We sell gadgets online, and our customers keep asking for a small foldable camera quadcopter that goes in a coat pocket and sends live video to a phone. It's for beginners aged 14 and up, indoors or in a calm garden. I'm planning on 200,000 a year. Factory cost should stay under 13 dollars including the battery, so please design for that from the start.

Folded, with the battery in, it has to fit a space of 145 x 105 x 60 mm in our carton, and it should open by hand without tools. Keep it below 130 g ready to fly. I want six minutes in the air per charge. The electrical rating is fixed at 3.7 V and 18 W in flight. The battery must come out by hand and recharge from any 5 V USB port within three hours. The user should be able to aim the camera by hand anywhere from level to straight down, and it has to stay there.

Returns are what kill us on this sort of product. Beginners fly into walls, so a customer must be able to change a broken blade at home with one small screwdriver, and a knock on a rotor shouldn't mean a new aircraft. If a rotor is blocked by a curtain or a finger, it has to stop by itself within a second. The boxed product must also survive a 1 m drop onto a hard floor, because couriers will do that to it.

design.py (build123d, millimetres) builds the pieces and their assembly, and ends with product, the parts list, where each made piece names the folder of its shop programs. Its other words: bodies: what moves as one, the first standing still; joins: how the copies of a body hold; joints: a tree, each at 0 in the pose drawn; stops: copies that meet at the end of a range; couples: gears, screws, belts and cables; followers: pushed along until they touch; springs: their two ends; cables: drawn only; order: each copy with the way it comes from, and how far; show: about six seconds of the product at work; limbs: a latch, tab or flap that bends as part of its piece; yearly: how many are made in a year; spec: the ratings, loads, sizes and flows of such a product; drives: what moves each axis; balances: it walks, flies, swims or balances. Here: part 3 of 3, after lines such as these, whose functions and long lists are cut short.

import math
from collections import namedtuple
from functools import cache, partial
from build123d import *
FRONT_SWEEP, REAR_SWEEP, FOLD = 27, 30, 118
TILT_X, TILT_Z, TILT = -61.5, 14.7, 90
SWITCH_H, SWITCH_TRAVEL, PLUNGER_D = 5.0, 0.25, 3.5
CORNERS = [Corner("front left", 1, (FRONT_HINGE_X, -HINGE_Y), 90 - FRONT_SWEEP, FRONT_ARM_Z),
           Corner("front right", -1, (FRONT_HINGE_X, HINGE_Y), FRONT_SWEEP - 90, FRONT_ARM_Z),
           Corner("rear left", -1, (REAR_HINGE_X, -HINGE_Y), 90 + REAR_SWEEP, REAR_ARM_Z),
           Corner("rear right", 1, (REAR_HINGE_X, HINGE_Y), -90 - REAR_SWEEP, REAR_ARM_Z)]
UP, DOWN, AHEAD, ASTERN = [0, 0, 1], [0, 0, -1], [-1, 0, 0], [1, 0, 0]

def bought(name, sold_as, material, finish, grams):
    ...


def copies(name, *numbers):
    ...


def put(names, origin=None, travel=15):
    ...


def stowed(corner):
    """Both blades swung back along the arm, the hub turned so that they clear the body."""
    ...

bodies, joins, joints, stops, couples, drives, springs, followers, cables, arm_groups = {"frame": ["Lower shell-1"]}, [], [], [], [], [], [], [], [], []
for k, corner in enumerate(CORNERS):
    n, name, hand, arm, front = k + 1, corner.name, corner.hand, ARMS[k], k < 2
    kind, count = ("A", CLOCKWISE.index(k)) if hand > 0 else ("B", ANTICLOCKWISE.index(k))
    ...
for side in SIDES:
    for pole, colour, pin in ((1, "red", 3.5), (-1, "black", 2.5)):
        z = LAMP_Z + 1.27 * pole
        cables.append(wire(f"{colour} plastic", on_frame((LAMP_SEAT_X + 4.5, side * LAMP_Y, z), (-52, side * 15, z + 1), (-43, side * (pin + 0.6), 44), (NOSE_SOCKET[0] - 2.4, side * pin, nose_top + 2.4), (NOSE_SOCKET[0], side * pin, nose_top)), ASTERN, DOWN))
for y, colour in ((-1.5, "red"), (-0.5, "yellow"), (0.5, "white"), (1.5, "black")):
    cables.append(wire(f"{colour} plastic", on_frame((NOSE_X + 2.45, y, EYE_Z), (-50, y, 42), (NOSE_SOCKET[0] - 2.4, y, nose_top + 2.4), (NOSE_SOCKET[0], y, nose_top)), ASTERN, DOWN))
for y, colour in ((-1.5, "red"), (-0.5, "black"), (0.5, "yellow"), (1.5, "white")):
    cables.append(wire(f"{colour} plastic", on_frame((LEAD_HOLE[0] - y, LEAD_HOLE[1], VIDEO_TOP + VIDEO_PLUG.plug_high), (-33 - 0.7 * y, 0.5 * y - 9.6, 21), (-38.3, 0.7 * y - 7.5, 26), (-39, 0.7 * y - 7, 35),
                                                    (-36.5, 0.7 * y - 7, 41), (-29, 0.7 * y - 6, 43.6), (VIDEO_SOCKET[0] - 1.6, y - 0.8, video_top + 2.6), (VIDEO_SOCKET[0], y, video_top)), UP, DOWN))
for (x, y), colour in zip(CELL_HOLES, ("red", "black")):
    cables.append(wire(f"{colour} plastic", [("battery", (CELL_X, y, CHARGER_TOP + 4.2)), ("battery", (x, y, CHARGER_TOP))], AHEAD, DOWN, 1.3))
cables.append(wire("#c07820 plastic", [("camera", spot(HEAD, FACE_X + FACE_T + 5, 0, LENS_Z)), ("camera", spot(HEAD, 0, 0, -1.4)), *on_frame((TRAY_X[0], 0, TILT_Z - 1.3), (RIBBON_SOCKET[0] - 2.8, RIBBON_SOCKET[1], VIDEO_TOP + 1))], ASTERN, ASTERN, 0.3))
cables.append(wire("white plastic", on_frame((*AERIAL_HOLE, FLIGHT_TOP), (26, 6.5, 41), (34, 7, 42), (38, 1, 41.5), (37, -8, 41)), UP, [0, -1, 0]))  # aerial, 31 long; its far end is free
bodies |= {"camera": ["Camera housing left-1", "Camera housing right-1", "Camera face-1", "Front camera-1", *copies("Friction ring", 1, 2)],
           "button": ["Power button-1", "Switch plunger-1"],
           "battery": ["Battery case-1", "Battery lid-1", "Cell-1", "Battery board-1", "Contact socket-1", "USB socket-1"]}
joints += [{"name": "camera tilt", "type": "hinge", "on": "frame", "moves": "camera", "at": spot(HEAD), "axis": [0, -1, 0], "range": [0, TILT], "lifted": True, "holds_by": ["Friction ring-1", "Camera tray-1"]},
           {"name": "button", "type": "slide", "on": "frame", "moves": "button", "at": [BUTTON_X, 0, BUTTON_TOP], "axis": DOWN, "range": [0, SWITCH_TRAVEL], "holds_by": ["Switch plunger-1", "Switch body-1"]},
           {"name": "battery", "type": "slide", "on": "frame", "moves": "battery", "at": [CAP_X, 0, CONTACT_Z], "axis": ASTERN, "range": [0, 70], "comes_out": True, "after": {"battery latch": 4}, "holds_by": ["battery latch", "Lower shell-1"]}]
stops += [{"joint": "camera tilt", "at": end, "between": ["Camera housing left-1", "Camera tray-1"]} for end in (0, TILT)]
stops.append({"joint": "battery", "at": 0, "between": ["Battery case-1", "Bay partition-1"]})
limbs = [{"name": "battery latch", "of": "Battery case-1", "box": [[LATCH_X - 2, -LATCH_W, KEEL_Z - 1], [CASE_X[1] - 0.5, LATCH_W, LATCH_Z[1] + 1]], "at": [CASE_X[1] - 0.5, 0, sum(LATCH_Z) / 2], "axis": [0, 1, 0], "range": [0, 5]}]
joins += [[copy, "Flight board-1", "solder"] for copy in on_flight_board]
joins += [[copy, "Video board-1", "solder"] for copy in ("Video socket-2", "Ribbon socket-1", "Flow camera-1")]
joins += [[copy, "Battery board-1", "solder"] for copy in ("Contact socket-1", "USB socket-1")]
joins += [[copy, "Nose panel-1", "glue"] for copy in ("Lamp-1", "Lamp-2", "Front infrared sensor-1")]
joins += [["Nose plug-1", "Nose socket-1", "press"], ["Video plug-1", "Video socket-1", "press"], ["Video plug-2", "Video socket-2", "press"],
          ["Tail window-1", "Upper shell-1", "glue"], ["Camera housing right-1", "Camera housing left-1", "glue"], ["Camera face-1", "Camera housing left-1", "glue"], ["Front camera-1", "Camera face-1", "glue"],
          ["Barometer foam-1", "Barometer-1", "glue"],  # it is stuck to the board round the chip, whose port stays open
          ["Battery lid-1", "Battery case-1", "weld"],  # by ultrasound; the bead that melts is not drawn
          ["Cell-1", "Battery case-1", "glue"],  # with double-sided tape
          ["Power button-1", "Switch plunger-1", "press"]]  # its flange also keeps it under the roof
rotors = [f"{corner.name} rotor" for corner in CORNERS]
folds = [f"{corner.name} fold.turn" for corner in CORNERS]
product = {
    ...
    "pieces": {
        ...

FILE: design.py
        **bought("Video socket", "JST SH socket, 4 ways, 1 A", "pa6", "white plastic", 0.08), **bought("Video plug", "JST SH plug, 4 ways, 1 A", "pa6", "white plastic", 0.05),
        **bought("Ribbon socket", "FPC socket, 24 ways, 0.5 mm", "pa6", "white plastic", 0.3),
        **bought("Barometer", "barometer chip BMP280", "steel", "steel", 0.02),
        **bought("Front infrared sensor", "infrared obstacle sensor, emitter and 38 kHz receiver, 3 V, leads", "epoxy", "black plastic", 0.15),
        **bought("Side infrared sensor", "infrared obstacle sensor, emitter and 38 kHz receiver, 3 V, side looking, through-hole", "epoxy", "black plastic", 0.25),
        **bought("Front camera", "camera module OV2640, 8 x 8, 120 degree lens, 2.8 V, with 24-way ribbon", "pc", "black plastic", 0.5),
        **bought("Flow camera", "optical flow camera module 7 x 7, 3.3 V, surface mount", "pc", "black plastic", 0.35),
        "Lamp": {"bought": "LED 3", "finish": "white plastic"},
        "Friction ring": {"bought": "ORING 5x1", "material": "rubber NBR"},
    },
    "bodies": bodies, "joins": joins, "joints": joints, "stops": stops, "couples": couples, "drives": drives, "limbs": limbs, "springs": springs, "followers": followers, "cables": cables,
    "order": [
        *arm_groups,
        {"group": "nose", "steps": [put("Nose panel-1"), put(["Lamp-1", "Lamp-2", "Front infrared sensor-1"], ASTERN, 10)]},
        {"group": "flight board", "steps": [put("Flight board-1"), put(["Switch body-1", "Switch plunger-1"], UP, 8), put(["Barometer-1", "Nose socket-1", "Video socket-1", *copies("Motor socket", 1, 2, 3, 4)], UP, 8),
                                            put(copies("Side infrared sensor", 1, 2), DOWN, 8), put("Contact header-1", DOWN, 8), put(["Barometer foam-1", "Power button-1"], UP, 8)]},
        {"group": "top", "steps": [put("Upper shell-1"), put("Tail window-1", AHEAD, 5)]},
        {"group": "face", "steps": [put("Camera face-1"), put("Front camera-1", ASTERN, 8)]},
        {"group": "head", "steps": [put("Camera housing left-1"), put("@face", [0, 1, 0], 20), put("Camera housing right-1", [0, 1, 0], 15), put("Friction ring-1", [0, -1, 0], 6), put("Friction ring-2", [0, 1, 0], 6)]},
        {"group": "video board", "steps": [put("Video board-1"), put(["Video socket-2", "Ribbon socket-1"], UP, 8), put("Flow camera-1", DOWN, 8)]},
        {"group": "tray", "steps": [put("Camera tray-1"), put("@video board", UP), put(copies("Video board screw", 1, 2), UP), put("@head", UP, 25), put("Camera clamp-1", UP), put(copies("Clamp screw", 1, 2, 3, 4), UP), put("Video plug-2", UP, 8)]},
        {"group": "charger", "steps": [put("Battery board-1"), put(["Contact socket-1", "USB socket-1"], UP, 8)]},
        {"group": "battery", "steps": [put("Battery case-1"), put("@charger", UP), put("Cell-1", UP), put("Battery lid-1", UP)]},
        put("Lower shell-1"), put("@nose", AHEAD), put(copies("Panel screw", 1, 2), ASTERN, 8), put("@tray", DOWN, 20), put(copies("Tray screw", 1, 2, 3, 4), DOWN),
        put("Bay partition-1", UP, 30), put(copies("Partition screw", 1, 2), UP), put("@flight board", UP, 20), put(copies("Flight board screw", 1, 2, 3, 4), UP),
        *[put(f"@arm {n}", UP, 35) for n in (3, 4, 1, 2)],
        put([*copies("Motor plug", 1, 2, 3, 4), "Nose plug-1", "Video plug-1"], UP, 10), put(copies("Hinge spring", 1, 2, 3, 4), UP, 10),
        put("@top", UP, 35), put([*copies("Hinge screw", 1, 2, 3, 4), *copies("Nose screw", 1, 2)], DOWN, 20),
        put([*copies("Propeller blade A", 1, 2, 3, 4), *copies("Propeller blade B", 1, 2, 3, 4)], UP, 8), put(copies("Hub plate", 1, 2, 3, 4), UP, 8), put(copies("Hub screw", 1, 2, 3, 4), UP, 8),
        put("@battery", ASTERN, 70),
    ],
    "show": [
        {"move": {joint: angle for corner in CORNERS for joint, angle in stowed(corner).items()}, "seconds": 0.4},
        *[{"move": {fold: angle for fold in pair}, "seconds": 0.55} for pair, angle in ((folds[2:], FOLD), (folds[:2], FOLD), (folds[:2], 0), (folds[2:], 0))],
        {"move": {joint: 0 for corner in CORNERS for joint in stowed(corner)}, "seconds": 0.4},
        {"move": {"button": SWITCH_TRAVEL}, "seconds": 0.2},
        {"move": {"button": 0}, "light": True, "seconds": 0.2},
        {"move": {rotor: 1080 for rotor in rotors}, "seconds": 1.1, "steady": True},
        {"move": {**{rotor: 2160 for rotor in rotors}, "camera tilt": TILT}, "seconds": 1.1, "steady": True},
        {"move": {**{rotor: 3240 for rotor in rotors}, "camera tilt": 0}, "seconds": 1.1, "steady": True},
    ],
    "spec": {"grams": 100, "volts": 3.7, "watts": 18, "run_hours": 0.1, "use": "toy"},
}
